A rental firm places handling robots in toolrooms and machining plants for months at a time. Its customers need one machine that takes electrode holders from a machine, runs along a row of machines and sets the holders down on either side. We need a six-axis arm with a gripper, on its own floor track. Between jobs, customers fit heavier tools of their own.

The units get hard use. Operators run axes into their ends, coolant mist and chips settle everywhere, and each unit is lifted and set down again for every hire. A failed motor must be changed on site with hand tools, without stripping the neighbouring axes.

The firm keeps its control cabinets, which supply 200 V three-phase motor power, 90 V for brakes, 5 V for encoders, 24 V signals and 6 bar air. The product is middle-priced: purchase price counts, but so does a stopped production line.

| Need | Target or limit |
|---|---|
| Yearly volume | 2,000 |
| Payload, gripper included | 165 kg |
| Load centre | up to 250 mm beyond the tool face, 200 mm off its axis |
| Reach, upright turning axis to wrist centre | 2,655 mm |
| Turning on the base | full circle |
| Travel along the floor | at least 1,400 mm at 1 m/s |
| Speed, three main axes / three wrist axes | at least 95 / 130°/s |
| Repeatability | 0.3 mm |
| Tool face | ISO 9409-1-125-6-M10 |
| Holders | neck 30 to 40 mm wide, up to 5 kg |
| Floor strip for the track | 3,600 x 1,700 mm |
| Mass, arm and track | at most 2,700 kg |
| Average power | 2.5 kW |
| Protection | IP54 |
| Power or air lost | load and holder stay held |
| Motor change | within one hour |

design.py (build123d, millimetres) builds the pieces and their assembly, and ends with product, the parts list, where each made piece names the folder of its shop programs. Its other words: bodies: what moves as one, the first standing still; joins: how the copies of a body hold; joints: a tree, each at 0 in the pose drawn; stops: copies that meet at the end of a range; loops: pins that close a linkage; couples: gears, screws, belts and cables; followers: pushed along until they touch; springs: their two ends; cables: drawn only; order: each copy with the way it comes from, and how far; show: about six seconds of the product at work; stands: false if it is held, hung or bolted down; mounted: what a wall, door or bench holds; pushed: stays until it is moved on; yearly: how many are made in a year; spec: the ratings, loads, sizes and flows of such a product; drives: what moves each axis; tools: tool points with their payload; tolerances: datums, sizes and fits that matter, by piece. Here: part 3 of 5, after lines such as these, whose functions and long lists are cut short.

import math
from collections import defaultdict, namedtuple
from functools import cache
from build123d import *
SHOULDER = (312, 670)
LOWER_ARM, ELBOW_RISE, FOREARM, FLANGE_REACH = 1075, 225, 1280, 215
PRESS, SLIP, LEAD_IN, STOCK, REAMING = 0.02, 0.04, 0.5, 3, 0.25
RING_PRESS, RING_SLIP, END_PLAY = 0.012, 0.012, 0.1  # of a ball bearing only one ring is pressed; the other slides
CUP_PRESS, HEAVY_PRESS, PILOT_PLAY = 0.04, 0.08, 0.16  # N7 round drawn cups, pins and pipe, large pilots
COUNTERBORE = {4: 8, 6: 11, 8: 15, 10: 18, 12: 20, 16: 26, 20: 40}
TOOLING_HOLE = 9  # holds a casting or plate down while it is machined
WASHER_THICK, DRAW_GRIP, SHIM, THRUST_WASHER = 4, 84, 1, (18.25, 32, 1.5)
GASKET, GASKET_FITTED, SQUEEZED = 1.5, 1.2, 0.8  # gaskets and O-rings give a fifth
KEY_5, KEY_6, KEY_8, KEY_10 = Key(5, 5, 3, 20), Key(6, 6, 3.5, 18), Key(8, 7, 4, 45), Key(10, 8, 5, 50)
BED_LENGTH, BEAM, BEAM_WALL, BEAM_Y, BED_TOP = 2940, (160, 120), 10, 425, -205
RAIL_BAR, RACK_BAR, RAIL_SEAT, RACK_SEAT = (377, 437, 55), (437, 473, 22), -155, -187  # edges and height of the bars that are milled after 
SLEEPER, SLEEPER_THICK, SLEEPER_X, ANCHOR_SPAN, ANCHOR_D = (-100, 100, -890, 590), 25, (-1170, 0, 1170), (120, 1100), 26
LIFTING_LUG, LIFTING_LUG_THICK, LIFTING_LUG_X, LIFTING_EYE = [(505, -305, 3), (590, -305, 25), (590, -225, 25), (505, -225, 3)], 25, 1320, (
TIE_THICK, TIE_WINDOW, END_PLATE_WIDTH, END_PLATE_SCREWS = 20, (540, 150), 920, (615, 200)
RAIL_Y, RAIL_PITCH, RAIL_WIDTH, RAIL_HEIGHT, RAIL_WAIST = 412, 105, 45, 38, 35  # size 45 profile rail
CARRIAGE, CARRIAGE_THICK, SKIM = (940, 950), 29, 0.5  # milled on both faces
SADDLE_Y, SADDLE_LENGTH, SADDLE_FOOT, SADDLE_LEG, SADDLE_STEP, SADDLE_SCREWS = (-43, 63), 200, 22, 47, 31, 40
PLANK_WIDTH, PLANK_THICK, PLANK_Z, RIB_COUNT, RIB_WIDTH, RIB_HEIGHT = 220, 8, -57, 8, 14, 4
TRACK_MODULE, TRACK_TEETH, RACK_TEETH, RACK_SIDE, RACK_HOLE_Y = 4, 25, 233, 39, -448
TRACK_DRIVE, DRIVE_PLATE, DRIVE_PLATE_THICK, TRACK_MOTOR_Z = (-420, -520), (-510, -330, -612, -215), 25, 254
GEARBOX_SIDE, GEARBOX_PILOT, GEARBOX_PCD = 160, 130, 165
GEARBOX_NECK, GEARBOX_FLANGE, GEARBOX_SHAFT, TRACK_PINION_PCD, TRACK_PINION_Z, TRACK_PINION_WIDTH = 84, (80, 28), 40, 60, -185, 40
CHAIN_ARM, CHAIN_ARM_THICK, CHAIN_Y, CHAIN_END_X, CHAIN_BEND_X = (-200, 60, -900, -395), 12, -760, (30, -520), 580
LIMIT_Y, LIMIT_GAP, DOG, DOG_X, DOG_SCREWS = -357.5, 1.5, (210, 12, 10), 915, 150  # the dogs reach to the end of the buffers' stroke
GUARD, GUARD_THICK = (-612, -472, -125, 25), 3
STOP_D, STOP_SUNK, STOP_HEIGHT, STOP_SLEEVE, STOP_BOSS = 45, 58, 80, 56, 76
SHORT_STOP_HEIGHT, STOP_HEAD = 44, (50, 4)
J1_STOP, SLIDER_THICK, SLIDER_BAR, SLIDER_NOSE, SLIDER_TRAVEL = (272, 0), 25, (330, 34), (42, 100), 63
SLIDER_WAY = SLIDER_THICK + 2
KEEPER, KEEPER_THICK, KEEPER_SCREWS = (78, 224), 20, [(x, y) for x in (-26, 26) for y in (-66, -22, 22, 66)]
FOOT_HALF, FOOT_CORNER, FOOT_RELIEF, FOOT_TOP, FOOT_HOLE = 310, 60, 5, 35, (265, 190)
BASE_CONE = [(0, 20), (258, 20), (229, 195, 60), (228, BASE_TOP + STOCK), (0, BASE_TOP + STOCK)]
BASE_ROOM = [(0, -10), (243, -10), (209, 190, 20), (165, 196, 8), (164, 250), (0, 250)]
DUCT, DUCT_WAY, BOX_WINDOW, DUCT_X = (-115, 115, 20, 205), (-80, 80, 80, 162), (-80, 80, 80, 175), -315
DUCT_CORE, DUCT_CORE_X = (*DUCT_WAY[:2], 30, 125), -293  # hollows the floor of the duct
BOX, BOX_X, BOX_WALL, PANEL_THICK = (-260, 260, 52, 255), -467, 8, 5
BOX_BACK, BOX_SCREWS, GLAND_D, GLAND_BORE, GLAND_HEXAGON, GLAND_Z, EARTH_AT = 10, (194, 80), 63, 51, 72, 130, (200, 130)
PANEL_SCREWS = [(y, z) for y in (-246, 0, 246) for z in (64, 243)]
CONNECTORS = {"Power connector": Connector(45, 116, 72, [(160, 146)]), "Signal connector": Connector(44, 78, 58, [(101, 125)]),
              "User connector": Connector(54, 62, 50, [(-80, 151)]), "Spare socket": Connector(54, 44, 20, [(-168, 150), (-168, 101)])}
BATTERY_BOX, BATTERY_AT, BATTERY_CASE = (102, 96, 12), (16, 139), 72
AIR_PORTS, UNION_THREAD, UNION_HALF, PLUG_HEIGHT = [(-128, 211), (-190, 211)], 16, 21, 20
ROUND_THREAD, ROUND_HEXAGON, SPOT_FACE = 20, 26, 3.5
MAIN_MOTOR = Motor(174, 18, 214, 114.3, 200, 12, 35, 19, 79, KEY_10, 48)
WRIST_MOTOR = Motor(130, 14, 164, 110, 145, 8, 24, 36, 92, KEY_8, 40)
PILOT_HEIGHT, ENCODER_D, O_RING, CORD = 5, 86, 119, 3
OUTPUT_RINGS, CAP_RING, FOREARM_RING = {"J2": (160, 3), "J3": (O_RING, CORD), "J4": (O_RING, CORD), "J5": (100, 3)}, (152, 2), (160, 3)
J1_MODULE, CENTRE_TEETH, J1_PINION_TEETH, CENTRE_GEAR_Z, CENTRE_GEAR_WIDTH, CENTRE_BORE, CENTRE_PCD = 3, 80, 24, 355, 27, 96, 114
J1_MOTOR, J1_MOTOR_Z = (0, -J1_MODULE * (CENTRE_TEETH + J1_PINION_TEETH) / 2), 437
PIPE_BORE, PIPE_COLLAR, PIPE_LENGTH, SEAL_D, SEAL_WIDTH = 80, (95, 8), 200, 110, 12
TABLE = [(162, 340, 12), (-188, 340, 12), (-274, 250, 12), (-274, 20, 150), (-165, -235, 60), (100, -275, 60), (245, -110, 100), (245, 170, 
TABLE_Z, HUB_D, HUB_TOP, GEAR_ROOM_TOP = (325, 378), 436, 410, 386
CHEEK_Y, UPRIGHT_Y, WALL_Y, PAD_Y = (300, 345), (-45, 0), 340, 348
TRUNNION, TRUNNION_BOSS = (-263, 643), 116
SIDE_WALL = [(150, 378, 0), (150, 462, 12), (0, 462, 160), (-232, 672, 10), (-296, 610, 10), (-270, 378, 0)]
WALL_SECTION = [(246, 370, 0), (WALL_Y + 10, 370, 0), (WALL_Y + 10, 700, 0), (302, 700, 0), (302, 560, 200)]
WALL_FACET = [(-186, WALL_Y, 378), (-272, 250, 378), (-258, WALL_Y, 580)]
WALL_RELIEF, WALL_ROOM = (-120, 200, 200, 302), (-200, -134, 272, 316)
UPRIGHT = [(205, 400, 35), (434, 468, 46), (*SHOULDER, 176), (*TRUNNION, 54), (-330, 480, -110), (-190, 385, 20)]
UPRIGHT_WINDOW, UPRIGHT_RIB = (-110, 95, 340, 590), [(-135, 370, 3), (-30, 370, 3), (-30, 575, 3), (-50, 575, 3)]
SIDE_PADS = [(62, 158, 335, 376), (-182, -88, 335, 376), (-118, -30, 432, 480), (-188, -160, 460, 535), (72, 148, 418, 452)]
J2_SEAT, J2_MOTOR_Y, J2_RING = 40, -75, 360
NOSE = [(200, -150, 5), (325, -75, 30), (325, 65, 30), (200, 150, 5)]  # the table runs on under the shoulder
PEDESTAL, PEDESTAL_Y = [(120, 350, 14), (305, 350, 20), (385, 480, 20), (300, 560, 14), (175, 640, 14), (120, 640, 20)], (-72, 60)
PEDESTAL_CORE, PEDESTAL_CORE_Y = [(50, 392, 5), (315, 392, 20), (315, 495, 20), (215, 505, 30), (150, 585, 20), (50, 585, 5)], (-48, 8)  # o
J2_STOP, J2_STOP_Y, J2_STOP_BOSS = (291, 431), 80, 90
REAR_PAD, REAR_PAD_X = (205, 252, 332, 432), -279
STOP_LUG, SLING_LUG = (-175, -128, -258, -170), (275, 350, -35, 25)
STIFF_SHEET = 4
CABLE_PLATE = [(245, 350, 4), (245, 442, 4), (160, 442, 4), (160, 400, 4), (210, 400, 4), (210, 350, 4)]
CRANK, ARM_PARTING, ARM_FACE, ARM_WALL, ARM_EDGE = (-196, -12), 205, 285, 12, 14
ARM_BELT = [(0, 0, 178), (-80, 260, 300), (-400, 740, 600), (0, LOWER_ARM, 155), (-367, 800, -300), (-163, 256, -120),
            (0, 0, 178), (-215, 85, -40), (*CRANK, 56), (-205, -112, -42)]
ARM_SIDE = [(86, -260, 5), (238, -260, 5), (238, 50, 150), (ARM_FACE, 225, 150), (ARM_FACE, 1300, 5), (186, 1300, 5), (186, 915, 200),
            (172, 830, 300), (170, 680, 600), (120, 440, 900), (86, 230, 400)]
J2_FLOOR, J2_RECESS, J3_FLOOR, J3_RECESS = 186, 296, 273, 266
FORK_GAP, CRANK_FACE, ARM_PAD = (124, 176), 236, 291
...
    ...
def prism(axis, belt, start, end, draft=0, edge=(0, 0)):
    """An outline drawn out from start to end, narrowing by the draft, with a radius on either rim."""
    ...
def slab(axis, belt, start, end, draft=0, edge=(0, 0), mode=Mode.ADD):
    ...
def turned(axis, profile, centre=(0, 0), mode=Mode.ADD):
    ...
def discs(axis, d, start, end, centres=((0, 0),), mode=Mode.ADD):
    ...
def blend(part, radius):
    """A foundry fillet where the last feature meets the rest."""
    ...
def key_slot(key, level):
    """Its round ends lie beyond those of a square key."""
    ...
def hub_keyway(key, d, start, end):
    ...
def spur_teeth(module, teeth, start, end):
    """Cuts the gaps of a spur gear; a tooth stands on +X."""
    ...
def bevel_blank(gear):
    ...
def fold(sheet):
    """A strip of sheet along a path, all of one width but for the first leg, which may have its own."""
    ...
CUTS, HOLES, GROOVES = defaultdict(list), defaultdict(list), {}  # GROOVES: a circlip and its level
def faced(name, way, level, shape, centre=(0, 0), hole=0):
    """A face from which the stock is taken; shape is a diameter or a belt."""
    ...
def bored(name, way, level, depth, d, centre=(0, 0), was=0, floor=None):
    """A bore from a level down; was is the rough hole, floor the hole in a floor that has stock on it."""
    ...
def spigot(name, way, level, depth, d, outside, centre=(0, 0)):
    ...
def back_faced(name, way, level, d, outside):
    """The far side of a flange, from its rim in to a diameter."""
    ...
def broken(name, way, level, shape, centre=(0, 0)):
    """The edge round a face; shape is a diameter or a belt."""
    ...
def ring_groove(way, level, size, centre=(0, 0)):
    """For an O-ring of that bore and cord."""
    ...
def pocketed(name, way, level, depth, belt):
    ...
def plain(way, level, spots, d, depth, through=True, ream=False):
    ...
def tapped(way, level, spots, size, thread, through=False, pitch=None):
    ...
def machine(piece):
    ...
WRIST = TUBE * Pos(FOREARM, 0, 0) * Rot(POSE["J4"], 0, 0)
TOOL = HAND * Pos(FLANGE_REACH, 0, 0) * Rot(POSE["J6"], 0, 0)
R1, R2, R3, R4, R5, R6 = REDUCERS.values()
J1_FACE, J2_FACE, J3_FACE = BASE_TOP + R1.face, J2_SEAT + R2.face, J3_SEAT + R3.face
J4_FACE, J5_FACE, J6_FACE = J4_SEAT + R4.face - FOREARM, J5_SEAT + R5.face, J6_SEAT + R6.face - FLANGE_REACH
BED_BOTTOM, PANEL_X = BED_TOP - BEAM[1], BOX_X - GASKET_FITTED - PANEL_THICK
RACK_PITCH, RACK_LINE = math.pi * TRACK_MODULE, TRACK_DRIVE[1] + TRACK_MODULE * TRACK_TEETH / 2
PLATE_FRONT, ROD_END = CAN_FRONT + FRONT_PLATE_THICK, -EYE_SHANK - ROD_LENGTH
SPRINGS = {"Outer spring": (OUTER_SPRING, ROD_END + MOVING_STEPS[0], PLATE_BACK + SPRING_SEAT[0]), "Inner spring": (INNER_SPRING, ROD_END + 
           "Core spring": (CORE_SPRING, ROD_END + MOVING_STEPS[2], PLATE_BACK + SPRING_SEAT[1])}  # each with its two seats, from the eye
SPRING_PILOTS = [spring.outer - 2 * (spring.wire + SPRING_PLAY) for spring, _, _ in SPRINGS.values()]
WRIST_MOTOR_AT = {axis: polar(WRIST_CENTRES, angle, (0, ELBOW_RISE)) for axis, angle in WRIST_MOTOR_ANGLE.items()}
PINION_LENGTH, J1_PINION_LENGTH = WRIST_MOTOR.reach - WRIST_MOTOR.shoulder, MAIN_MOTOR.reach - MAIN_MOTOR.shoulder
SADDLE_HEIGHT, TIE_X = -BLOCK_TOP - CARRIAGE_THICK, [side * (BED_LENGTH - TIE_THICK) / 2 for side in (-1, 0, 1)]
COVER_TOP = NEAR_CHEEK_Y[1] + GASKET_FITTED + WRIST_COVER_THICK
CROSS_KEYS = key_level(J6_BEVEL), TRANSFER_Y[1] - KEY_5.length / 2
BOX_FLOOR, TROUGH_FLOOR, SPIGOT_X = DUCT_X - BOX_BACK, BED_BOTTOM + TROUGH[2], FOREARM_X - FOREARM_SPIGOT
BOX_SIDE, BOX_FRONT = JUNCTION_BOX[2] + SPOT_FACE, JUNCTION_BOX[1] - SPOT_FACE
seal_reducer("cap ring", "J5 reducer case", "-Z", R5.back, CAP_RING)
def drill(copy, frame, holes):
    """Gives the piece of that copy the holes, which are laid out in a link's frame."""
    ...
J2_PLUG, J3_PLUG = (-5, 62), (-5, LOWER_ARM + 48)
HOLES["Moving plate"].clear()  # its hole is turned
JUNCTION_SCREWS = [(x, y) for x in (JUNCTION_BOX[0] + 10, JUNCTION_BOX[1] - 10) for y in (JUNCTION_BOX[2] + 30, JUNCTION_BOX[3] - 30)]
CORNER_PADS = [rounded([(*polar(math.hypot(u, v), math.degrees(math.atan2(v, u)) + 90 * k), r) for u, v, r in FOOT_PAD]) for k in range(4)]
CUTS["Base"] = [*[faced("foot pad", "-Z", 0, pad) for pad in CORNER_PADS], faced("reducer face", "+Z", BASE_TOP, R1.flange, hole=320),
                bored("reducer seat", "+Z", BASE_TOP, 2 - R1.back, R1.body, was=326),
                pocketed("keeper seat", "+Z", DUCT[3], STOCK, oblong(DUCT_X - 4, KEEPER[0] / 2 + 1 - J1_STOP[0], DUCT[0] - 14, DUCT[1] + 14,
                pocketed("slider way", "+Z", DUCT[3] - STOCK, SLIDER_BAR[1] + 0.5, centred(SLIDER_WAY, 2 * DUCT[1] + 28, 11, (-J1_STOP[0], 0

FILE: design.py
HOLES["Base"] += plain("+Z", FOOT_TOP, grid(180, 570) + grid(60, 570), TOOLING_HOLE, FOOT_TOP - FOOT_RELIEF)
CUTS["Connector box"] = [faced("panel face", "-X", BOX_X, oblong(*BOX, 14))]
HOLES["Connector panel"] += tapped("-X", PANEL_X, AIR_PORTS, UNION_THREAD, PANEL_THICK, True, 1)
HOLES["Carriage plate"] += tapped("+Z", 0, [(0, LIMIT_Y)], 12, CARRIAGE_THICK, True, 1)
for way, level, span in (("+Z", 0, 180), ("-Z", -CARRIAGE_THICK, 60)):  # the tooling holes are sunk, so that the cutter passes over the screws
    CUTS["Carriage plate"].append(faced("face", way, level, centred(*CARRIAGE, 6))._replace(depth=SKIM))
    HOLES["Carriage plate"] += [hole._replace(sink=(COUNTERBORE[8], 9)) for hole in plain(way, level, grid(span, 520), TOOLING_HOLE, CARRIAGE_THICK)]
RAIL_EDGE, RACK_BACK, RUN_OUT = RAIL_Y - RAIL_WIDTH / 2, TRACK_MODULE - RACK_SIDE - RACK_LINE, BED_LENGTH / 2 + 14
for piece, (_, outer, height), ledges in (("Rail bar", RAIL_BAR, {"rail seat": (RAIL_EDGE, RAIL_SEAT), "rack shoulder": (RACK_BACK, RACK_SEAT)}),
                                          ("Rack bar", RACK_BAR, {"rack seat": (RACK_BACK, RACK_SEAT)})):
    CUTS[piece] = [pocketed(name, "+Z", BED_TOP + height, BED_TOP + height - seat, oblong(-RUN_OUT, RUN_OUT, edge, outer, 0)) for name, (edge, seat) in ledges.items()]
CUTS["Block saddle"] = [pocketed("step", "+Z", SADDLE_HEIGHT, SADDLE_HEIGHT - SADDLE_FOOT, oblong(-SADDLE_LENGTH / 2 - 14, SADDLE_LENGTH / 2 + 14, SADDLE_Y[0] - 6, SADDLE_STEP, 11))]
CUTS["Drive plate"] = [bored("gearbox pilot", "+Z", DRIVE_PLATE_THICK, DRIVE_PLATE_THICK + 0.5, GEARBOX_PILOT, TRACK_DRIVE, GEARBOX_PILOT - 4)]

MOTOR_PAD = MAIN_MOTOR.side + 4
CUTS["Turret"] = [
    bored("J1 seat", "-Z", TABLE_Z[0], J1_FACE - TABLE_Z[0], R1.output, was=R1.output - 2 * STOCK, floor=250),
    bored("seal seat", "-Z", GEAR_ROOM_TOP, SEAL_WIDTH + 0.5, SEAL_D, was=CENTRE_BORE),
    faced("J1 motor face", "+Z", J1_MOTOR_Z, centred(MOTOR_PAD, MOTOR_PAD, 14, J1_MOTOR), J1_MOTOR, 86),
    bored("J1 motor pilot", "+Z", J1_MOTOR_Z, PILOT_HEIGHT + 2, MAIN_MOTOR.pilot, J1_MOTOR, 86),
    faced("J2 face", "+Y", J2_SEAT, J2_RING, SHOULDER, 250),
    faced("stop boss", "+Y", J2_STOP_Y, J2_STOP_BOSS, J2_STOP), bored("stop bore", "+Y", J2_STOP_Y, STOP_SUNK, STOP_D, J2_STOP),
    bored("stop bore", "-Z", TABLE_Z[0], STOP_SUNK, STOP_D, J1_STOP),
    bored("J2 seat", "+Y", J2_SEAT, 2 - R2.back, R2.body, SHOULDER, R2.body - 2 * STOCK),
    faced("left trunnion face", "+Y", CHEEK_Y[1], TRUNNION_BOSS, TRUNNION),
    bored("left trunnion bore", "+Y", CHEEK_Y[1], 47, PIN_SEAT, TRUNNION),
    faced("J2 motor face", "-Y", J2_MOTOR_Y, centred(MOTOR_PAD, MOTOR_PAD, 14, SHOULDER), SHOULDER, 106),
    bored("J2 motor pilot", "-Y", J2_MOTOR_Y, PILOT_HEIGHT + 2, MAIN_MOTOR.pilot, SHOULDER, 106),
    faced("right trunnion face", "-Y", UPRIGHT_Y[0], PIN_CAP + 2, TRUNNION),
    bored("right trunnion bore", "-Y", UPRIGHT_Y[0], 47, PIN_SEAT, TRUNNION)]
HOLES["Turret"] += [*tapped("+Y", PAD_Y, [(x + k * 24, 356) for x in (110, -135) for k in (-1, 0, 1)], 10, 18),  # fork lift brackets
                    *tapped("+Y", PAD_Y, [(-48, 458), (-98, 458)], 12, 20), *tapped("+Y", PAD_Y, [(-174, 478), (-174, 518)], 8, 14),
                    *plain("+Z", TABLE_Z[1], [(110, 260), (20, 265), (-235, 150), (-240, 60), (-205, -110), (160, -185), (200, 160)], TOOLING_HOLE, TABLE_Z[1] - TABLE_Z[0]),
                    *plain("+Y", UPRIGHT_Y[1], [(-130, 690), (-60, 630), (-40, 720), (60, 640), (60, 745), (105, 695), (425, 450), (452, 482)], TOOLING_HOLE, -UPRIGHT_Y[0])]

ELBOW_HUB = (0, LOWER_ARM)
CUTS["Lower arm"] = [
    bored("J2 seat", "-Y", J2_FACE - 8, 8, R2.output, was=R2.output - 2 * STOCK, floor=140),
    bored("J3 seat", "-Y", J3_FACE - 8, 8, R3.output, ELBOW_HUB, R3.output - 2 * STOCK, 110),
    faced("stop boss", "-Y", BACK_STOP_Y, BACK_STOP_BOSS, BACK_STOP), bored("stop bore", "-Y", BACK_STOP_Y, STOP_SUNK, STOP_D, BACK_STOP),
    faced("shoulder bolt face", "+Y", J2_FLOOR, 244, hole=90), faced("elbow bolt face", "+Y", J3_FLOOR, 228, ELBOW_HUB, 60),
    bored("crank pin face", "+Y", CRANK_FACE + 2, 2, PIN_CAP + 2, CRANK), bored("crank pin bore", "+Y", CRANK_FACE, CRANK_PIN + 1, PIN_D, CRANK),
    bored("relief", "-Y", ARM_SIDE[0][0], CRANK_FACE - CRANK_PIN - ARM_SIDE[0][0], PIN_D + 2, CRANK, PIN_D - 1)]
HOLES["Lower arm"] += [*tapped("+Y", ARM_PAD, ARM_BOSSES, 8, 10), *plain("+Y", CHANNEL[2][0], [(x, z) for x in (65, 115) for z in (430, 570, 710)], TOOLING_HOLE, 125)]

HOLES["Harness guard"] += plain("-X", HARNESS_GUARD_SHEET.path[1][0], GUARD_TIE_HOLES, TIE_HOLE, HARNESS_GUARD_SHEET.thick)
for clamp in ("Lower harness clamp", "Upper harness clamp"):
    HOLES[clamp] += plain("-Z", CLAMP_PATH[2][1], CLAMP_TIE_HOLES, TIE_HOLE, LOWER_CLAMP_SHEET.thick)

NEEDLE_SEAT, NEEDLE_WIDTH = BEARINGS["HK4520"][1] - CUP_PRESS, BEARINGS["HK4520"][2]
CUTS["Balancer can"] = [faced("front face", "+X", CAN_FRONT, centred(CAN_SQUARE, CAN_SQUARE, CAN_CORNER)),
                        *[cut for way, level in (("+Y", CAN_BOSS), ("-Y", -CAN_BOSS)) for cut in (
                            faced("boss", way, level, 90), bored("relief", way, level, 28, PIN_D + 2), bored("bearing seat", way, level, NEEDLE_WIDTH + 1, NEEDLE_SEAT, was=PIN_D + 2))]]
HOLES["Balancer can"] += plain("-X", CAN_BACK, ring(REAR_COVER_PCD, 4, 45), TOOLING_HOLE, 18)
HOLES["Balancer can"] += tapped("-X", CAN_BACK, ring(REAR_COVER_PCD, 2, 90), 16, 18, True)  # jack screws take the springs off the pins for fitting, and keep the arm from rising while J2's motor is out

CUTS["Balancer front plate"] = [spigot("outer spring seat", "-X", CAN_FRONT, SPRING_SEAT[0], SPRING_PILOTS[2], OUTER_SPRING.outer + 2 * SPRING_PLAY),
                                spigot("inner spring seat", "-X", CAN_FRONT, SPRING_SEAT[1], SPRING_PILOTS[2], INNER_SPRING.outer + 2 * SPRING_PLAY),
                                bored("guide seat", "-X", CAN_FRONT, FRONT_PLATE_THICK + 0.5, GUIDE_D, was=GUIDE_D - 4)]
CUTS["Rod eye"] = [bored("relief", "+Y", EYE_WIDTH / 2, EYE_WIDTH + 1, PIN_D + 2), bored("bearing seat", "+Y", EYE_WIDTH / 2, EYE_WIDTH / 2 + NEEDLE_WIDTH, NEEDLE_SEAT, was=PIN_D + 2)]
HOLES["Rod eye"] += tapped("-X", -EYE_SHANK, [(0, 0)], 20, 40, True)
HOLES["Balancer rod"] += tapped("+Z", ROD_LENGTH, [(0, 0)], 20, ROD_STUD[0] - ROD_STUD[1] + 5)
CUTS["Balancer rod"] = [pocketed("spanner flat", way, side * ROD_D / 2, (ROD_D - ROD_FLATS[0]) / 2, oblong(-ROD_D / 2, ROD_D / 2, *ROD_FLATS[1:], 11)) for way, side in (("+X", 1), ("-X", -1))]

TUBE_AT = (0, ELBOW_RISE)
WRIST_PADS = [centred(WRIST_MOTOR.side, WRIST_MOTOR.side, 30, at) for at in WRIST_MOTOR_AT.values()]
CUTS["Elbow housing"] = [
    faced("J3 face", "+Y", J3_SEAT, 336, hole=230)._replace(depth=FEED_PAD), faced("stop boss", "+Y", J3_SEAT, STOP_BOSS, J3_STOP)._replace(depth=8), bored("stop bore", "+Y", J3_SEAT, STOP_SUNK, STOP_D, J3_STOP),
    bored("J3 seat", "+Y", J3_SEAT, 2 - R3.back, R3.body, was=R3.body - 2 * STOCK - 2),
    faced("J3 motor face", "-Y", J3_MOTOR_Y, centred(MOTOR_PAD, MOTOR_PAD, 14), hole=106),
    bored("J3 motor pilot", "-Y", J3_MOTOR_Y, PILOT_HEIGHT + 2, MAIN_MOTOR.pilot, was=106),
    *[faced("wrist motor pad", "-X", WRIST_MOTOR_X, pad) for pad in WRIST_PADS],
    *[bored(f"{axis} motor pilot", "-X", WRIST_MOTOR_X, PILOT_HEIGHT + 2, WRIST_MOTOR.pilot, at, PINION_ROOM_D) for axis, at in WRIST_MOTOR_AT.items()],
    faced("forearm face", "+X", FOREARM_X, FOREARM_FLANGE, TUBE_AT, GEAR_ROOM_D),
    bored("forearm pilot", "+X", FOREARM_X, FOREARM_SPIGOT + 2, FOREARM_PILOT, TUBE_AT, GEAR_ROOM_D), ring_groove("+X", FOREARM_X, FOREARM_RING, TUBE_AT)]
HOLES["Elbow housing"] += [*plain("+Y", WEB_Y[1], [(170, 58), (158, 86), (205, 85)], TOOLING_HOLE, WEB_Y[1] - WEB_FLOOR + 8),
                           *plain("-X", WRIST_MOTOR_X + 2, [(55, 340), (95, 325), (-125, 245)], TOOLING_HOLE, GEAR_CASE_FRONT - WRIST_MOTOR_X)]
CUTS["Junction box"] = [faced("lid face", "-Z", JUNCTION_Z[0], oblong(*JUNCTION_BOX, 12))]
for way, wall, level, spots, thread, pitch, d in (("-Y", JUNCTION_BOX[2], BOX_SIDE, MOTOR_PLUGS, ROUND_THREAD, 1.5, 32), ("+X", JUNCTION_BOX[1], BOX_FRONT, TRUNK_PLUGS, ROUND_THREAD, 1.5, 32),
                                                  ("+X", JUNCTION_BOX[1], BOX_FRONT, ELBOW_AIR_PORTS, UNION_THREAD, 1, 26)):
    CUTS["Junction box"] += [bored("spot face", way, wall, SPOT_FACE, d, at) for at in spots]
    HOLES["Junction box"] += tapped(way, level, spots, thread, JUNCTION_WALL, True, pitch)
CUTS["Forearm"] = [faced("spigot end", "-X", SPIGOT_X, 156, hole=60), spigot("spigot and flange", "-X", SPIGOT_X, FOREARM_SPIGOT, FOREARM_PILOT - PILOT_PLAY, FOREARM_FLANGE + 4),
                   bored("bearing seat", "-X", SPIGOT_X, BEARINGS["61910"][2], BEARINGS["61910"][1] + RING_SLIP, was=64),
                   back_faced("flange", "-X", FOREARM_X + FOREARM_FLANGE_THICK, FOREARM_PCD - COUNTERBORE[12], FOREARM_FLANGE),
                   faced("J4 face", "+X", J4_SEAT, FOREARM_BELL, hole=160), bored("J4 seat", "+X", J4_SEAT, 2 - R4.back, R4.body, was=R4.body - 2 * STOCK),
                   bored("seal seat", "+X", BULKHEAD[1], SEALS["J4 shaft seal"][2] + LEAD_IN, SEALS["J4 shaft seal"][1], was=BULKHEAD_BORE)]
for axis, shaft in SHAFTS.items():
    CUTS[f"{axis} shaft"] = [pocketed("keyway", "+X", shaft.stock / 2, (shaft.stock - shaft.seat) / 2 + shaft.key.sunk, key_slot(shaft.key, level)) for level in shaft.keys]
CUTS["Cross shaft"] = [pocketed("keyway", "+X", J6_BEVEL.bore / 2, KEY_5.sunk, key_slot(KEY_5, level)) for level in CROSS_KEYS]

MITRE_ROOM = SLEEVE_D - 4
CUTS["Wrist body"] = [
    faced("J4 rim", "-X", NECK_BACK, 192, hole=NECK_BORE), bored("J4 seat", "-X", NECK_BACK, J4_FACE - NECK_BACK, R4.output, was=NECK_BORE),
    bored("quill seat", "-X", J4_FACE, QUILL_FLANGE[1] + 7, QUILL_FLANGE[0], was=NECK_BORE), back_faced("flange", "-X", J4_FACE + NECK_FLANGE, NECK_PCD - COUNTERBORE[10], 192),
    faced("J5 rim", "-Y", J5_DISC_Y[0], J5_DISC, hole=BEVEL_ROOM), bored("J5 seat", "-Y", J5_DISC_Y[0], J5_FACE - J5_DISC_Y[0], R5.output, was=BEVEL_ROOM),
    faced("side face", "+Y", BEVEL_BOX_Y, BEVEL_BOX), bored("sleeve seat", "+Y", BEVEL_BOX_Y, BEVEL_BOX_Y - SLEEVE_Y[0], SLEEVE_D, was=MITRE_ROOM - 2 * STOCK),
    bored("gear way", "+Y", SLEEVE_Y[0], 12, MITRE_ROOM, was=MITRE_ROOM - 2 * STOCK)]
for at, angle in zip(NECK_PADS, NECK_RIM_HOLES):  # for the user's hose brackets
    HOLES["Wrist body"] += tapped("+Y", NECK_PAD_Y, ring(NECK_PAD_HOLES, 2, 0, at), 6, 9)
    drill("Wrist body-1", WRIST * Rot(angle, 0, 0), tapped("+Y", NECK[1][0], [(J4_FACE + 1, 0)], 6, 5))
GEAR_POCKET_BELT = [(0, 0, GEAR_POCKET), (2 * IDLER_X, 0, GEAR_POCKET - 6)]
CUTS["Wrist housing"] = [
    faced("J5 face", "-Y", J5_SEAT, FAR_CHEEK), bored("J5 seat", "-Y", J5_SEAT, FAR_CHEEK_Y - J5_SEAT + 1, R5.body, was=R5.body - 2 * STOCK),
    faced("cover face", "+Y", NEAR_CHEEK_Y[1], oblong(*NEAR_CHEEK, NEAR_CHEEK_CORNER)),
    pocketed("gear room", "+Y", NEAR_CHEEK_Y[1], NEAR_CHEEK_Y[1] - GEAR_FLOOR, GEAR_POCKET_BELT),
    bored("bearing seat", "+Y", GEAR_FLOOR, BEARINGS["61812"][2], BEARINGS["61812"][1] - PRESS, was=64),
    bored("seal seat", "+Y", GEAR_FLOOR - BEARINGS["61812"][2], SEALS["Cheek seal"][2] + 2, SEALS["Cheek seal"][1], was=64),
    bored("sleeve seat", "+Y", GEAR_FLOOR, GEAR_FLOOR - SLEEVE_Y[0], SLEEVE_D, (2 * IDLER_X, 0)), bored("gear way", "+Y", SLEEVE_Y[0], 30, MITRE_ROOM, (2 * IDLER_X, 0)),
    faced("J6 face", "+X", J6_SEAT, 196, hole=140), bored("J6 seat", "+X", J6_SEAT, 1 - R6.back, R6.body, was=R6.body - 2 * STOCK, floor=0),
    bored("gear way", "+X", J6_SEAT + R6.back - 1, 30, MITRE_ROOM + 2)]
HOLES["Wrist housing"] += plain("+Y", GEAR_FLOOR, [(IDLER_X, 0)], IDLER_SHANK, GEAR_FLOOR - NEAR_CHEEK_Y[0], ream=True)
drill("Tool flange-1", TOOL, plain("+X", 0, [(0, FLANGE_PCD / 2)], FLANGE_PIN, -J6_FACE, ream=True))
HOLES["Gripper adapter"] += plain("+X", ADAPTER_THICK, [(0, FLANGE_PCD / 2)], FLANGE_PIN + 0.15, ADAPTER_THICK)
ADAPTER_SPIGOT = FLANGE_RECESS[1] - 2
CUTS["Gripper adapter"] = [spigot("spigot", "-X", -ADAPTER_SPIGOT, ADAPTER_SPIGOT, FLANGE_RECESS[0] - SLIP, 300)]
HOLES["Gripper bracket"] += tapped("+X", GRIPPER_BRACKET[5][0], [(0, SENSOR_Z)], 12, 16, True, 1)

# ---------------------------------------------------------------- turned pieces: outside and bore
B17, B35, B10 = BEARINGS["6003"]
SEAT_35, J4_HUB_END = B35 - PRESS, SPIGOT_X - SHAFT_GEAR_X["J4"]
WHEEL_D, J5_HUB_END = {axis: WRIST_MODULE * (stage.wheel + 2) for axis, stage in STAGES.items()}, SHAFTS["J5"].rear - SHIM - SHAFT_GEAR_X["J5"]
J6_NOSE, TEETH_AT = SHAFTS["J6"].start - SHAFT_GEAR_X["J6"], {axis: SHAFT_GEAR_X["J4"] - x for axis, x in SHAFT_GEAR_X.items()}
(B50, B72, B12), (_, B47, B14) = BEARINGS["61910"], BEARINGS["6303"]
TRUNNION_SHOULDER = CHEEK_Y[1] - BALANCER_Y - CAN_BOSS - 0.2


def pinion_blank(axis):
    start, tips = TEETH_AT[axis], WRIST_MODULE * (STAGES[axis].teeth + 2)
    before, behind = [(PINION_HUB, start)] * (start > 0), [(PINION_HUB, PINION_LENGTH)] * (start + PINION_WIDTH < PINION_LENGTH)
    return steps(0, *before, (tips, start + PINION_WIDTH), *behind), steps(0, (WRIST_MOTOR.shaft, PINION_LENGTH), bore=True)


TURNED = {
    "Track pinion": (steps(0, (TRACK_MODULE * (TRACK_TEETH + 2), TRACK_PINION_WIDTH)), steps(0, (GEARBOX_SHAFT, TRACK_PINION_WIDTH), bore=True)),
    "Cable pipe": (steps(0, PIPE_COLLAR, (R1.opening + HEAVY_PRESS, 30), (R1.opening - 0.1, PIPE_LENGTH)), steps(0, (PIPE_BORE, PIPE_LENGTH), bore=True)),
    "Centre gear": (steps(0, (J1_MODULE * (CENTRE_TEETH + 2), CENTRE_GEAR_WIDTH)), steps(0, (R1.bore, 3), (CENTRE_BORE, CENTRE_GEAR_WIDTH), bore=True)),
    "J1 pinion": (steps(0, (J1_MODULE * (J1_PINION_TEETH + 2), 26), (56, J1_PINION_LENGTH)), steps(0, (MAIN_MOTOR.shaft, J1_PINION_LENGTH), bore=True)),
    "Stop pin": (steps(-STOP_SUNK, (STOP_D + HEAVY_PRESS, STOP_HEIGHT)), []),
    "Short stop pin": (steps(-STOP_SUNK, (STOP_D + HEAVY_PRESS, SHORT_STOP_HEIGHT), (STOP_HEAD[0], SHORT_STOP_HEIGHT + STOP_HEAD[1])), []),
    "Crank pin": (steps(-PIN_CAP_THICK, (PIN_CAP, 0), (PIN_D - 0.02, CRANK_PIN)), []),
    "Trunnion pin": (steps(-PIN_CAP_THICK, (PIN_CAP, 0), (PIN_SEAT - 0.02, TRUNNION_SHOULDER), (PIN_D - 0.02, 71)), []),
    "Rod guide": (steps(-GUIDE_FLANGE[1], (GUIDE_FLANGE[0], 0), (GUIDE_D - SLIP, GUIDE_LENGTH)), steps(-GUIDE_FLANGE[1], (ROD_D + 0.08, GUIDE_LENGTH), bore=True)),
    "Moving plate": (steps(-MOVING_PLATE_THICK, *zip((MOVING_PLATE_D, *SPRING_PILOTS), MOVING_STEPS)), steps(-MOVING_PLATE_THICK, (21, 0), (ROD_D + 0.08, MOVING_STEPS[3]), bore=True)),
    "J4 shaft gear": (steps(0, (WHEEL_D["J4"], SHAFT_GEAR_WIDTH), (HUBS["J4"][0], J4_HUB_END - 13), (60, J4_HUB_END)),
                      steps(0, (B72 - PRESS, B12), (B72 - 6, B12 + 3), (SHAFTS["J4"].seat, J4_HUB_END), bore=True)),
    "J5 shaft gear": (steps(0, (WHEEL_D["J5"], SHAFT_GEAR_WIDTH), (B50 - RING_SLIP, TEETH_AT["J5"] + B12 + 1.5), (HUBS["J5"][0], J5_HUB_END)), steps(0, (SHAFTS["J5"].seat, J5_HUB_END), bore=True)),
    "J6 shaft gear": (steps(J6_NOSE, (HUBS["J6"][0], 0), (WHEEL_D["J6"], SHAFT_GEAR_WIDTH)), steps(J6_NOSE, (SHAFTS["J6"].seat, SHAFT_GEAR_WIDTH), bore=True)),
    **{stage.pinion: pinion_blank(axis) for axis, stage in STAGES.items()},
    "Pinion quill": (steps(J4_FACE, (QUILL_FLANGE[0] - PILOT_PLAY, J4_FACE + QUILL_FLANGE[1]), (QUILL_D, QUILL_NOSE - J5_BEVEL.back)),
                     steps(J4_FACE, (QUILL_BORE, -J5_BEVEL.back - BEARINGS["6007"][2]), (BEARINGS["6007"][1] + RING_SLIP, QUILL_NOSE - J5_BEVEL.back), bore=True)),
    "J5 bevel gear": bevel_blank(J5_BEVEL),
    "J6 bevel gear": bevel_blank(J6_BEVEL),
    "J5 cap": ([(70, -J5_CAP_THICK), (80, -7), (R5.flange / 2 - 2, -7), (R5.flange / 2, -5), (R5.flange / 2, 0), ((R5.opening - SLIP) / 2, 0), *steps(0, (R5.opening - SLIP, 4))[2:]], []),
    "Bearing sleeve": (steps(SLEEVE_Y[0], (SLEEVE_D + PRESS, BEVEL_BOX_Y), (SLEEVE_D - RING_SLIP, SLEEVE_Y[1])),
                       steps(SLEEVE_Y[0], (B47 + RING_SLIP, SLEEVE_Y[0] + B14), (B47 - 6, SLEEVE_Y[1] - B14 - END_PLAY), (B47 + RING_SLIP, SLEEVE_Y[1]), bore=True)),
    "Cross shaft": (steps(CROSS_SHAFT_Y[0], (B17 + RING_PRESS, SLEEVE_Y[0] + B14), (COLLAR_D + 2, SLEEVE_Y[1] - B14), (B17 + RING_PRESS, CROSS_SHAFT_Y[1])), []),
    "Transfer gear": (steps(SLEEVE_Y[1], (NOSE_D, TRANSFER_Y[0]), (WRIST_MODULE * (TRANSFER_TEETH + 2), TRANSFER_Y[1])), steps(SLEEVE_Y[1], (B17, TRANSFER_Y[1]), bore=True)),
    "Idler gear": (steps(TRANSFER_Y[0], (WRIST_MODULE * (IDLER_TEETH + 2), TRANSFER_Y[1])), steps(TRANSFER_Y[0], (31, TRANSFER_Y[0] + IDLER_LIP), (SEAT_35, TRANSFER_Y[1]), bore=True)),
    "Idler pin": (steps(NEAR_CHEEK_Y[0] + 1, (IDLER_SHANK + 0.03, GEAR_FLOOR), (COLLAR_D, TRANSFER_Y[0] + IDLER_LIP), (B17 + RING_PRESS, NEAR_CHEEK_Y[1] + 0.5)), []),  # the cover keeps it in
    "Tool flange": (steps(J6_FACE - 4, (FLANGE_D - SLIP, 0)), steps(J6_FACE - 4, (R6.output, J6_FACE), (40, -FLANGE_RECESS[1]), (FLANGE_RECESS[0], 0), bore=True)),
}
Spur = namedtuple("Spur", "module teeth start end key", defaults=(None,))
SPURS = {"Track pinion": Spur(TRACK_MODULE, TRACK_TEETH, 0, TRACK_PINION_WIDTH), "Centre gear": Spur(J1_MODULE, CENTRE_TEETH, 0, CENTRE_GEAR_WIDTH),
         "J1 pinion": Spur(J1_MODULE, J1_PINION_TEETH, 0, 26, KEY_10), "Transfer gear": Spur(WRIST_MODULE, TRANSFER_TEETH, *TRANSFER_Y, KEY_5),
         "Idler gear": Spur(WRIST_MODULE, IDLER_TEETH, *TRANSFER_Y),
         **{stage.pinion: Spur(WRIST_MODULE, stage.teeth, TEETH_AT[axis], TEETH_AT[axis] + PINION_WIDTH, KEY_8) for axis, stage in STAGES.items()},
         **{f"{axis} shaft gear": Spur(WRIST_MODULE, STAGES[axis].wheel, 0, SHAFT_GEAR_WIDTH, shaft.key) for axis, shaft in SHAFTS.items()}}

# ---------------------------------------------------------------- flat pieces: axis, outline, the two faces, cut-outs
Flat = namedtuple("Flat", "axis shape start end windows", defaults=((),))
TIE_HALF = BEAM_Y - BEAM[0] / 2
GIVE = (GASKET - GASKET_FITTED) / 2  # a gasket is drawn unsqueezed
SLIDER_SIDE = [(SLIDER_BAR[0] / 2, 0, 3), (SLIDER_BAR[0] / 2, SLIDER_BAR[1], 3), (SLIDER_NOSE[0] / 2, SLIDER_BAR[1], 0.5), (SLIDER_NOSE[0] / 2, SLIDER_NOSE[1], 4)]
FLATS = {
    "Sleeper": Flat("Z", oblong(*SLEEPER, 10), 0, SLEEPER_THICK),
    "Lifting lug": Flat("X", rounded(LIFTING_LUG), -LIFTING_LUG_THICK / 2, LIFTING_LUG_THICK / 2),
    "Bed tie": Flat("X", oblong(-TIE_HALF, TIE_HALF, BED_BOTTOM, PLANK_Z, 3), -TIE_THICK / 2, TIE_THICK / 2, [centred(*TIE_WINDOW, 40, (0, (BED_BOTTOM + PLANK_Z) / 2))]),
    "Bed end plate": Flat("X", oblong(-END_PLATE_WIDTH / 2, END_PLATE_WIDTH / 2, BED_BOTTOM, PLANK_Z + PLANK_THICK + RIB_HEIGHT, 10), 0, TIE_THICK),
    **{piece: Flat("X", oblong(inner, outer, BED_TOP, BED_TOP + height, 0), -BED_LENGTH / 2, BED_LENGTH / 2) for piece, (inner, outer, height) in (("Rail bar", RAIL_BAR), ("Rack bar", RACK_BAR))},
    "Carriage plate": Flat("Z", centred(*CARRIAGE, 6), -CARRIAGE_THICK, 0),
    "Drive plate": Flat("Z", oblong(*DRIVE_PLATE, 5), 0, DRIVE_PLATE_THICK),
    "Chain arm": Flat("Z", oblong(*CHAIN_ARM, 10), 0, CHAIN_ARM_THICK),
    "Limit dog": Flat("Z", centred(*DOG[:2], 3), 0, DOG[2]),
    "Stop slider": Flat("X", rounded(SLIDER_SIDE + [(-y, z, r) for y, z, r in SLIDER_SIDE[::-1]]), -SLIDER_THICK / 2, SLIDER_THICK / 2),
    "Slider keeper": Flat("Z", centred(*KEEPER, 6), 0, KEEPER_THICK, [centred(SLIDER_WAY, 2 * SLIDER_TRAVEL + SLIDER_NOSE[0], 1)]),
    "Harness plate": Flat("X", centred(BOX_SCREWS[0] + 26, BOX_SCREWS[1] + 24, 8, (0, GLAND_Z)), BOX_FLOOR - STIFF_SHEET, BOX_FLOOR),
    "Panel gasket": Flat("X", oblong(*BOX, 14), BOX_X + GIVE - GASKET, BOX_X + GIVE, [oblong(BOX[0] + 22, BOX[1] - 22, BOX[2] + 20, BOX[3] - 20, 6)]),
    "Lid gasket": Flat("Z", oblong(*JUNCTION_BOX, 12), JUNCTION_Z[0] + GIVE - GASKET, JUNCTION_Z[0] + GIVE, [oblong(JUNCTION_BOX[0] + 18, JUNCTION_BOX[1] - 18, JUNCTION_BOX[2] + 8, JUNCTION_BOX[3] - 8, 6)]),
    "Wrist gasket": Flat("Y", oblong(*NEAR_CHEEK, NEAR_CHEEK_CORNER), NEAR_CHEEK_Y[1] - GIVE, NEAR_CHEEK_Y[1] - GIVE + GASKET, [GEAR_POCKET_BELT]),
    "Pinion guard": Flat("X", oblong(*GUARD, 3), DRIVE_PLATE[0] - GUARD_THICK, DRIVE_PLATE[0]),
    "Connector panel": Flat("X", oblong(*BOX, 14), PANEL_X, PANEL_X + PANEL_THICK, [centred(BATTERY_CASE + 2, BATTERY_CASE + 2, 4, BATTERY_AT),
                            *[centred(c.width - 12, c.height - 22, 2, at) for c in CONNECTORS.values() for at in c.spots]]),
    "Cable plate": Flat("X", rounded(CABLE_PLATE), REAR_PAD_X - STIFF_SHEET, REAR_PAD_X),
    "Arm cover": Flat("Y", oblong(*ARM_COVER, 14), ARM_PAD, ARM_PAD + SHEET),
    "Balancer front plate": Flat("X", centred(CAN_SQUARE, CAN_SQUARE, CAN_CORNER), CAN_FRONT, PLATE_FRONT),
    "Balancer rear cover": Flat("X", REAR_COVER_D, CAN_BACK - REAR_COVER_THICK, CAN_BACK),
    "Junction box lid": Flat("Z", oblong(*JUNCTION_BOX, 12), JUNCTION_Z[0] - GASKET_FITTED - SHEET, JUNCTION_Z[0] - GASKET_FITTED),
    "Large end washer": Flat("Z", 50, 0, WASHER_THICK),
    "Small end washer": Flat("Z", 36, 0, WASHER_THICK),
    "Block saddle": Flat("Z", oblong(-SADDLE_LENGTH / 2, SADDLE_LENGTH / 2, *SADDLE_Y, 2), 0, SADDLE_HEIGHT),
    "Rod eye": Flat("Y", [(0, 0, EYE_D / 2), (4 - EYE_SHANK, 21, 4), (4 - EYE_SHANK, -21, 4)], -EYE_WIDTH / 2, EYE_WIDTH / 2),
    "Wrist cover": Flat("Y", oblong(*NEAR_CHEEK, NEAR_CHEEK_CORNER), COVER_TOP - WRIST_COVER_THICK, COVER_TOP),
    "Gripper adapter": Flat("X", oblong(*ADAPTER, 30), -ADAPTER_SPIGOT, ADAPTER_THICK),
    "Gripper bracket": Flat("Y", rounded(GRIPPER_BRACKET), -BRACKET_WIDTH / 2, BRACKET_WIDTH / 2),
    "Gripper finger": Flat("Z", rounded(FINGER), 0, FINGER_THICK),
}
for gasket in ("Panel gasket", "Lid gasket", "Wrist gasket"):
    HOLES[gasket] = [hole._replace(at=hole.at + hole.way * GIVE, depth=GASKET) for hole in HOLES[gasket]]
HOLES["Harness plate"] += plain("+X", BOX_FLOOR, [(0, GLAND_Z)], GLAND_D + 0.5, STIFF_SHEET)
HOLES["Sleeper"] += plain("+Z", SLEEPER_THICK, grid(*ANCHOR_SPAN), ANCHOR_D, SLEEPER_THICK)
HOLES["Lifting lug"] += plain("+X", LIFTING_LUG_THICK / 2, [LIFTING_EYE[:2]], LIFTING_EYE[2], LIFTING_LUG_THICK)
HOLES["Sleeper"] += plain("+Z", SLEEPER_THICK, grid(ANCHOR_SPAN[0], 2 * BEAM_Y), TOOLING_HOLE, SLEEPER_THICK)  # under the beams

# ---------------------------------------------------------------- broken edges: round the heavy plates, and round the milled faces that stay in reach
for piece in ("Sleeper", "Lifting lug", "Bed tie", "Bed end plate", "Carriage plate", "Drive plate", "Chain arm", "Connector panel", "Balancer front plate"):
    axis, shape, start, end, _ = FLATS[piece]
    CUTS[piece] += [broken("outline", f"-{axis}", start, shape), broken("outline", f"+{axis}", end, shape)]
CUTS["Gripper adapter"] += [broken("outline", way, level, FLATS["Gripper adapter"].shape) for way, level in (("-X", 0), ("+X", ADAPTER_THICK))]
for piece, names in {"Turret": ("J1 motor face", "J2 face", "J2 motor face", "stop boss"), "Elbow housing": ("J3 face", "J3 motor face", "forearm face"),
                     "Forearm": ("J4 face",), "Wrist body": ("J4 rim", "J5 rim"), "Wrist housing": ("J5 face", "cover face", "J6 face")}.items():
    CUTS[piece] += [broken(cut.name, cut.way, cut.level, cut.shape, cut.centre) for cut in CUTS[piece] if cut.name in names]


# ---------------------------------------------------------------- castings, as they leave the sand
def foot_belt():
    a, b = FOOT_HALF, FOOT_HALF - FOOT_CORNER
    return rounded([(u, v, 15) for u, v in ((a, -b), (a, b), (b, a), (-b, a), (-a, b), (-a, -b), (-b, -a), (b, -a))])


def base_casting():
    with BuildPart() as part:
        slab("Z", foot_belt(), FOOT_RELIEF, FOOT_TOP, draft=2, edge=(0, 4))
        turned("Z", BASE_CONE)
        blend(part, 12)
        for pad in CORNER_PADS:
            slab("Z", pad, FOOT_RELIEF, -STOCK, draft=5)
        slab("X", oblong(*DUCT, 15), -150, DUCT_X)
        turned("Z", BASE_ROOM, mode=Mode.SUBTRACT)
        slab("X", oblong(*DUCT_WAY, 20), -150, DUCT_X, mode=Mode.SUBTRACT)
        slab("X", oblong(*DUCT_CORE, 15), -150, DUCT_CORE_X, edge=(0, 4), mode=Mode.SUBTRACT)
    return part.part


def box_casting(axis, size, corner, rim, back, wall, floor, bosses):
    """An open box with draft, and a boss down its wall for each screw of the lid."""
    inward = 1 if back > rim else -1
    top, bottom = rim - inward * STOCK, back - inward * floor
    with BuildPart() as room:
        slab(axis, grown(oblong(*size, wall + 6), -wall), top, bottom, draft=1.5)
        for at in bosses:
            turned(axis, [(0, top), (8, top), (12, bottom), (0, bottom)], at, Mode.SUBTRACT)
    with BuildPart() as part:
        slab(axis, oblong(*size, corner), top, back, draft=1.5, edge=(0, 5))
        add(room.part.solids().sort_by(SortBy.VOLUME)[-1], mode=Mode.SUBTRACT)
    return part.part

def connector_box_casting():
    shell = box_casting("X", BOX, 14, BOX_X, DUCT_X, BOX_WALL, BOX_BACK, PANEL_SCREWS)
    with BuildPart() as part:
        add(shell)
        slab("X", oblong(*BOX_WINDOW, 20), BOX_FLOOR - 1, DUCT_X + 1, draft=3, mode=Mode.SUBTRACT)
    return part.part


def junction_box_casting():
    return box_casting("Z", JUNCTION_BOX, 12, *JUNCTION_Z, JUNCTION_WALL, 8, JUNCTION_SCREWS)


def turret_casting():
    with BuildPart() as pedestal:  # it keeps the shoulder from twisting on the table
        slab("Y", rounded(PEDESTAL), *PEDESTAL_Y, edge=(10, 10))
        discs("Y", J2_RING + 24, J2_SEAT - 2, PEDESTAL_Y[1], [SHOULDER], Mode.SUBTRACT)
        discs("Y", J2_STOP_BOSS, 0, J2_STOP_Y + STOCK, [J2_STOP])
    with BuildPart() as upright:
        slab("Y", UPRIGHT, *UPRIGHT_Y, edge=(6, 6))
        slab("Y", oblong(*UPRIGHT_WINDOW, 50), -60, 10, mode=Mode.SUBTRACT)
        turned("Y", [(0, -62), (120, -62, 20), (J2_RING / 2, -48, 8), (J2_RING / 2, J2_SEAT + STOCK), (0, J2_SEAT + STOCK)], SHOULDER)
        slab("Y", centred(MOTOR_PAD, MOTOR_PAD, 14, SHOULDER), -50, J2_MOTOR_Y - STOCK)
        add(pedestal.part)
        discs("Y", PIN_CAP + 2, -20, UPRIGHT_Y[0] - STOCK, [TRUNNION])
        slab("Z", oblong(*SLING_LUG, 12), 820, 853, edge=(0, 6))
        slab("X", rounded(UPRIGHT_RIB), 185, 210)
        slab("Y", rounded(PEDESTAL_CORE), *PEDESTAL_CORE_Y, edge=(4, 4), mode=Mode.SUBTRACT)
    with BuildPart() as cheek:  # the left one spreads into a buttress, with a facet at the back
        slab("Y", rounded(SIDE_WALL), 240, WALL_Y)
        slab("X", rounded(WALL_SECTION), -320, 200, mode=Mode.INTERSECT)
        slab("Z", oblong(*WALL_RELIEF, 25), 360, 700, mode=Mode.SUBTRACT)
        a, b, c = map(Vector, WALL_FACET)
        split(bisect_by=Plane(a, z_dir=(b - a).cross(c - a)), keep=Keep.BOTTOM)
    with BuildPart() as part:
        slab("Z", rounded(TABLE), *TABLE_Z, edge=(5, 0))
        turned("Z", [(0, 360), (HUB_D / 2 + 3, 360), (HUB_D / 2, HUB_TOP, 10), (0, HUB_TOP)])
        blend(part, 8)
        slab("Z", rounded(NOSE), *TABLE_Z, edge=(4, 0))
        slab("Z", centred(MOTOR_PAD, MOTOR_PAD, 14, J1_MOTOR), 361, J1_MOTOR_Z + STOCK)
        slab("Z", oblong(*STOP_LUG, 8), 362, 400, edge=(3, 3))
        add(upright.part)
        add(cheek.part)
        turned("Y", [(0, CHEEK_Y[0]), (TRUNNION_BOSS / 2, CHEEK_Y[0], 5), (TRUNNION_BOSS / 2, CHEEK_Y[1] + STOCK, 7), (0, CHEEK_Y[1] + STOCK)], TRUNNION)
        for pad in SIDE_PADS:
            slab("Y", oblong(*pad, 5), WALL_Y - 12, PAD_Y, edge=(0, 2))
        slab("X", oblong(*REAR_PAD, 6), -235, REAR_PAD_X)
        # the hollow of the buttress, and the rooms of the J1 gears and the J2 reducer
        slab("Z", oblong(*WALL_ROOM, 18), 300, 425, edge=(0, 12), mode=Mode.SUBTRACT)
        discs("Z", R1.output - 2 * STOCK, 300, J1_FACE - STOCK, mode=Mode.SUBTRACT)
        discs("Z", J1_MODULE * CENTRE_TEETH + 20, 300, GEAR_ROOM_TOP, mode=Mode.SUBTRACT)
        turned("Z", [(0, 300), (CENTRE_BORE / 2, 300), (CENTRE_BORE / 2, HUB_TOP + 1), (0, HUB_TOP + 1)], mode=Mode.SUBTRACT)
        discs("Z", 86, 300, J1_MOTOR_Z + 10, [J1_MOTOR], Mode.SUBTRACT)
        turned("Y", [(0, -90), (53, -90), (53, -38, 8), (R2.body / 2 - STOCK, -28, 15), (R2.body / 2 - STOCK, 50), (0, 50)], SHOULDER, Mode.SUBTRACT)
    return part.part


@cache
def arm_skin():
    """The bowed arm: its outline, with draft both ways from the parting, trimmed to its side view and rounded."""
    with BuildPart() as part:
        loft([outline("Y", y, grown(ARM_BELT, -abs(y - ARM_PARTING) * math.tan(math.radians(1.2)))) for y in (70, ARM_PARTING, 300)], ruled=True)
        sides = prism("X", rounded(ARM_SIDE), -400, 400)
        add(sides, mode=Mode.INTERSECT)
        broad = [face for face in part.faces() if abs(face.normal_at().Y) > 0.5]
        fillet([edge for edge in part.edges() if sum(edge in face.edges() for face in broad) == 1], ARM_EDGE)
    return part.part


def arm_room(wall=ARM_WALL):
    """The hollow of the shank between the two hubs."""
    with BuildPart() as part:
        slab("Y", grown(ARM_BELT, -wall - 1), 60, 300)
        slab("X", grown(rounded([(y, z, max(r, 20)) for y, z, r in ARM_SIDE]), -wall), -400, 400, mode=Mode.INTERSECT)
        slab("Z", centred(800, 800, 0), 50 + wall, 1030 - wall, mode=Mode.INTERSECT)
        for z, recess in ((0, J2_RECESS), (LOWER_ARM, J3_RECESS)):
            slab("Y", [(x, z, recess / 2 + wall) for x in (0, -400)], 50, 310, mode=Mode.SUBTRACT)
    return part.part


def lower_arm_casting():
    skin, hollow = arm_skin(), arm_room()
    with BuildPart() as room:
        add(hollow)
        slab("X", grown(rounded(CHANNEL), CHANNEL_WALL), CHANNEL_X[0] - CHANNEL_WALL, CHANNEL_X[1] + CHANNEL_WALL, mode=Mode.SUBTRACT)
    with BuildPart() as part:
        add(skin)
        add(room.part, mode=Mode.SUBTRACT)
        for at in ARM_BOSSES + ARM_COVER_SCREWS:
            turned("Y", [(0, ARM_BOSS_ROOT), (18, ARM_BOSS_ROOT), (17, ARM_PAD, 2), (0, ARM_PAD)], at)
        for at in CLAMP_PADS:
            slab("Y", centred(36, 116, 8, at), ARM_BOSS_ROOT, ARM_PAD, draft=2)
        slab("Y", rounded(ARM_LUG), *ARM_LUG_Y, edge=(2, 2))
        discs("Y", BACK_STOP_BOSS, BACK_STOP_Y - STOCK, ARM_PARTING, [BACK_STOP])
        discs("Y", STOP_BOSS, BACK_STOP_Y + ARM_WALL, ARM_FACE - ARM_WALL / 2, [BACK_STOP])
        slab("X", rounded(CHANNEL), *CHANNEL_X, mode=Mode.SUBTRACT)
        # the recesses of both hubs: a raised bolt ring, a dish and a boss for the grease plug
        for centre, floor, d, land, dish, at in (((0, 0), J2_FLOOR, J2_RECESS, 120, 88, J2_PLUG), (ELBOW_HUB, J3_FLOOR, J3_RECESS, 112, 62, J3_PLUG)):
            top = floor + STOCK
            turned("Y", [(0, floor - 12), (dish - 26, floor - 12, 10), (dish, top), (land, top), (land + 2, floor - 2), (d / 2 - 3, floor - 2, 6), (d / 2, 300), (0, 300)], centre, Mode.SUBTRACT)
            turned("Y", [(0, floor - 14), (15, floor - 14), (13, top), (0, top)], at)
        # the skirts over the reducers
        for centre, face, reducer, relief in (((0, 0), J2_FACE, R2, 73), (ELBOW_HUB, J3_FACE, R3, 57)):
            seat, skirt = reducer.output / 2 - STOCK, reducer.body / 2 + 5
            turned("Y", [(0, 60), (skirt + 3, 60), (skirt, face - 8), (seat, face - 8), (seat, face - STOCK), (relief, face - STOCK), (relief - 4, face + 6), (0, face + 6)], centre, Mode.SUBTRACT)
        slab("Y", [(*CRANK, EYE_D / 2 + 4), (-175, 130, 22), (-300, 130, 10), (-300, -160, 10), (-175, -160, 22)], *FORK_GAP, mode=Mode.SUBTRACT)
        slab("Z", oblong(*ARM_WINDOW, 15), 90, 200, mode=Mode.SUBTRACT)
        slab("X", oblong(*ARM_FRONT_WINDOW, 10), 100, 158, mode=Mode.SUBTRACT)
        discs("Y", ARM_CORE_HOLE, 60, 200, ARM_CORE_HOLES, Mode.SUBTRACT)
    return part.part


def can_casting():
    with BuildPart() as part:
        slab("X", centred(CAN_SQUARE, CAN_SQUARE, CAN_CORNER), 150, CAN_FRONT + STOCK)
        turned("X", [(0, 160), (130, 160), (180, 240), (180, 300), (0, 300)], mode=Mode.INTERSECT)
        turned("X", CAN)
        for side in (-1, 1):
            turned("Y", [(0, side * 110), (56, side * 110), (45, side * (CAN_BOSS + STOCK)), (0, side * (CAN_BOSS + STOCK))])
            slab("Z", centred(40, 26, 6, (CAN_FOOT[0], side * CAN_FOOT[1])), -80, CAN_FOOT[2], edge=(0, 3))  # the feet that it is set down on
        turned("X", CAN_ROOM, mode=Mode.SUBTRACT)
    return part.part


def elbow_casting():
    with BuildPart() as part:
        turned("Y", ELBOW_RING)
        for at in ring(R3.pcd, 16):
            turned("Y", [(0, 98), (13, 98, 6), (15, 135), (0, 135)], at)
        slab("Y", centred(MOTOR_PAD, MOTOR_PAD, 14), J3_MOTOR_Y - STOCK, 85)
        slab("Y", ELBOW_WEB, *WEB_Y, edge=(6, 6))
        slab("X", rounded(GEAR_CASE), WRIST_MOTOR_X + 2, GEAR_CASE_FRONT, edge=(3, 12))
        for pad in WRIST_PADS:
            slab("X", pad, WRIST_MOTOR_X - STOCK, WRIST_MOTOR_X + 8)
        discs("X", FOREARM_FLANGE, 255, FOREARM_X + STOCK, [TUBE_AT])
        discs("Y", STOP_BOSS, 90, J3_SEAT + STOCK, [J3_STOP])
        slab("Y", rounded(ELBOW_LUG), *ELBOW_LUG_Y, edge=(2, 0))
        for lug in RING_LUGS:
            slab("Y", oblong(*lug, 6), *RING_LUG_Y, edge=(3, 3))
        turned("Y", ELBOW_ROOM, mode=Mode.SUBTRACT)
        slab("Y", WEB_ROOM, 10, WEB_FLOOR, edge=(0, 8), mode=Mode.SUBTRACT)
        discs("X", GEAR_ROOM_D, GEAR_ROOM_X, 320, [TUBE_AT], Mode.SUBTRACT)
        discs("X", HUBS["J6"][0] + 9, SHAFTS["J6"].start - STOCK, GEAR_ROOM_X, [TUBE_AT], Mode.SUBTRACT)
        discs("X", PINION_ROOM_D, 160, PINION_ROOM_X, WRIST_MOTOR_AT.values(), Mode.SUBTRACT)
    return part.part


def forearm_casting():
    with BuildPart() as boss:
        turned("Z", [(0, -70), (16, -70), (12, BELL_PLUG_Z, 2), (0, BELL_PLUG_Z)], BELL_PLUG)
    with BuildPart() as part:
        turned("X", FOREARM_SKIN)
        for x in POST_X:
            turned("Y", [(0, 68), (18, 68), (14, POST_Y, 2), (0, POST_Y)], (x, 0))
        add([Rot(angle, 0, 0) * boss.part for angle in BELL_PLUG_ANGLES])
        turned("X", FOREARM_ROOM, mode=Mode.SUBTRACT)
    return part.part


def wrist_body_casting():
    with BuildPart() as part:
        turned("X", NECK)
        low, top = J5_DISC_Y[0] - STOCK, BEVEL_BOX_Y + STOCK
        turned("Y", [(0, low), (J5_DISC / 2, low), (J5_DISC / 2, J5_DISC_Y[1], 5), (BEVEL_BOX / 2, J5_DISC_Y[1], 3), (BEVEL_BOX / 2, top, 5), (0, top)])
        for at in NECK_PADS:
            slab("Y", centred(*NECK_PAD, 6, at), 30, NECK_PAD_Y, edge=(0, 2))
        discs("Y", 24, -NECK_BORE / 2, NECK_CLIP_Y, [NECK_CLIP])
        discs("X", NECK_BORE, -240, -22, mode=Mode.SUBTRACT)
        discs("Y", BEVEL_ROOM, -90, 34, mode=Mode.SUBTRACT)
        discs("Y", MITRE_ROOM - 2 * STOCK, 0, top, mode=Mode.SUBTRACT)
    return part.part


def wrist_housing_casting():
    with BuildPart() as boss:  # round a grease plug
        turned("Z", [(0, 78), (13, 78), (11, BARREL[2][0] - 0.7), (0, BARREL[2][0] - 0.7)], J6_PLUG)
    with BuildPart() as part:
        turned("X", BARREL)
        add([Rot(angle, 0, 0) * boss.part for angle in J6_PLUG_ANGLES.values()])
        slab("Y", oblong(*NEAR_CHEEK, NEAR_CHEEK_CORNER), NEAR_CHEEK_Y[0], NEAR_CHEEK_Y[1] + STOCK, edge=(8, 0))
        slab("Y", FAR_CHEEK, FAR_CHEEK_Y, J5_SEAT - STOCK, edge=(4, 0))
        slab("Y", [(2 * IDLER_X, 0, 37), (145, -45, 12), (145, 45, 12)], J5_DISC_Y[1] + 6, NEAR_CHEEK_Y[0] + 10, edge=(8, 0))
        slab("Y", oblong(96, 155, -40, 40, 14), FAR_CHEEK_Y - 8, J5_DISC_Y[1] + 16, draft=12)
        discs("Y", R5.body - 2 * STOCK, -130, -70, mode=Mode.SUBTRACT)
        discs("Y", 64, 50, 120, mode=Mode.SUBTRACT)
        discs("X", R6.body - 2 * STOCK, J6_SEAT + R6.back - 1 + STOCK, 190, mode=Mode.SUBTRACT)
    return part.part


# ---------------------------------------------------------------- families of made pieces
def machined(piece, casting):
    with BuildPart() as part:
        add(casting)
        machine(piece)
    return part.part


def plate(piece, edge=0):
    flat = FLATS[piece]
    with BuildPart() as part:
        if isinstance(flat.shape, list):
            slab(flat.axis, flat.shape, flat.start, flat.end, edge=(0, edge))
        else:
            discs(flat.axis, flat.shape, flat.start, flat.end)
        for window in flat.windows:
            slab(flat.axis, window, flat.start, flat.end, mode=Mode.SUBTRACT)
        machine(piece)
    return part.part


def bracket(piece, sheet):
    with BuildPart() as part:
        fold(sheet)
        machine(piece)
    return part.part


def blank(piece):
    outside, bore = TURNED[piece]
    turned("Z", outside + (bore or [(0, outside[0][1]), (0, outside[-1][1])])[::-1])


def round_piece(piece):
    with BuildPart() as part:
        blank(piece)
        machine(piece)
    return part.part


def bore_of(piece):
    return 2 * min(radius for radius, _ in TURNED[piece][1])


def spur_gear(piece):
    gear = SPURS[piece]
    with BuildPart() as part:
        blank(piece)
        machine(piece)
        if gear.key:
            hub_keyway(gear.key, bore_of(piece), TURNED[piece][1][0][1], TURNED[piece][1][-1][1])
        spur_teeth(*gear[:4])
    return part.part


def drive_shaft(axis):
    shaft = SHAFTS[axis]
    seat, bar, bore = (shaft.seat + RING_PRESS) / 2, shaft.stock / 2, shaft.stock / 2 - shaft.wall if shaft.wall else 0
    with BuildPart() as part:
        turned("Z", [(bore, shaft.start), (seat - LEAD_IN, shaft.start), (seat, shaft.start + LEAD_IN), (seat, shaft.rear), (bar, shaft.rear), (bar, shaft.front),
                     (seat, shaft.front), (seat, shaft.end - LEAD_IN), (seat - LEAD_IN, shaft.end), (bore, shaft.end)])
        if axis == "J5":
            for profile in NEEDLE_SEATS:
                turned("Z", [(0, profile[0][1]), *profile, (0, profile[-1][1])], mode=Mode.SUBTRACT)
        machine(f"{axis} shaft")
    return part.part


def coil_spring(piece):
    spring, rear, front = SPRINGS[piece]
    with BuildPart() as part:
        discs("Z", spring.outer, 0, front - rear)
        discs("Z", spring.outer - 2 * spring.wire, 0, front - rear, mode=Mode.SUBTRACT)
    return part.part
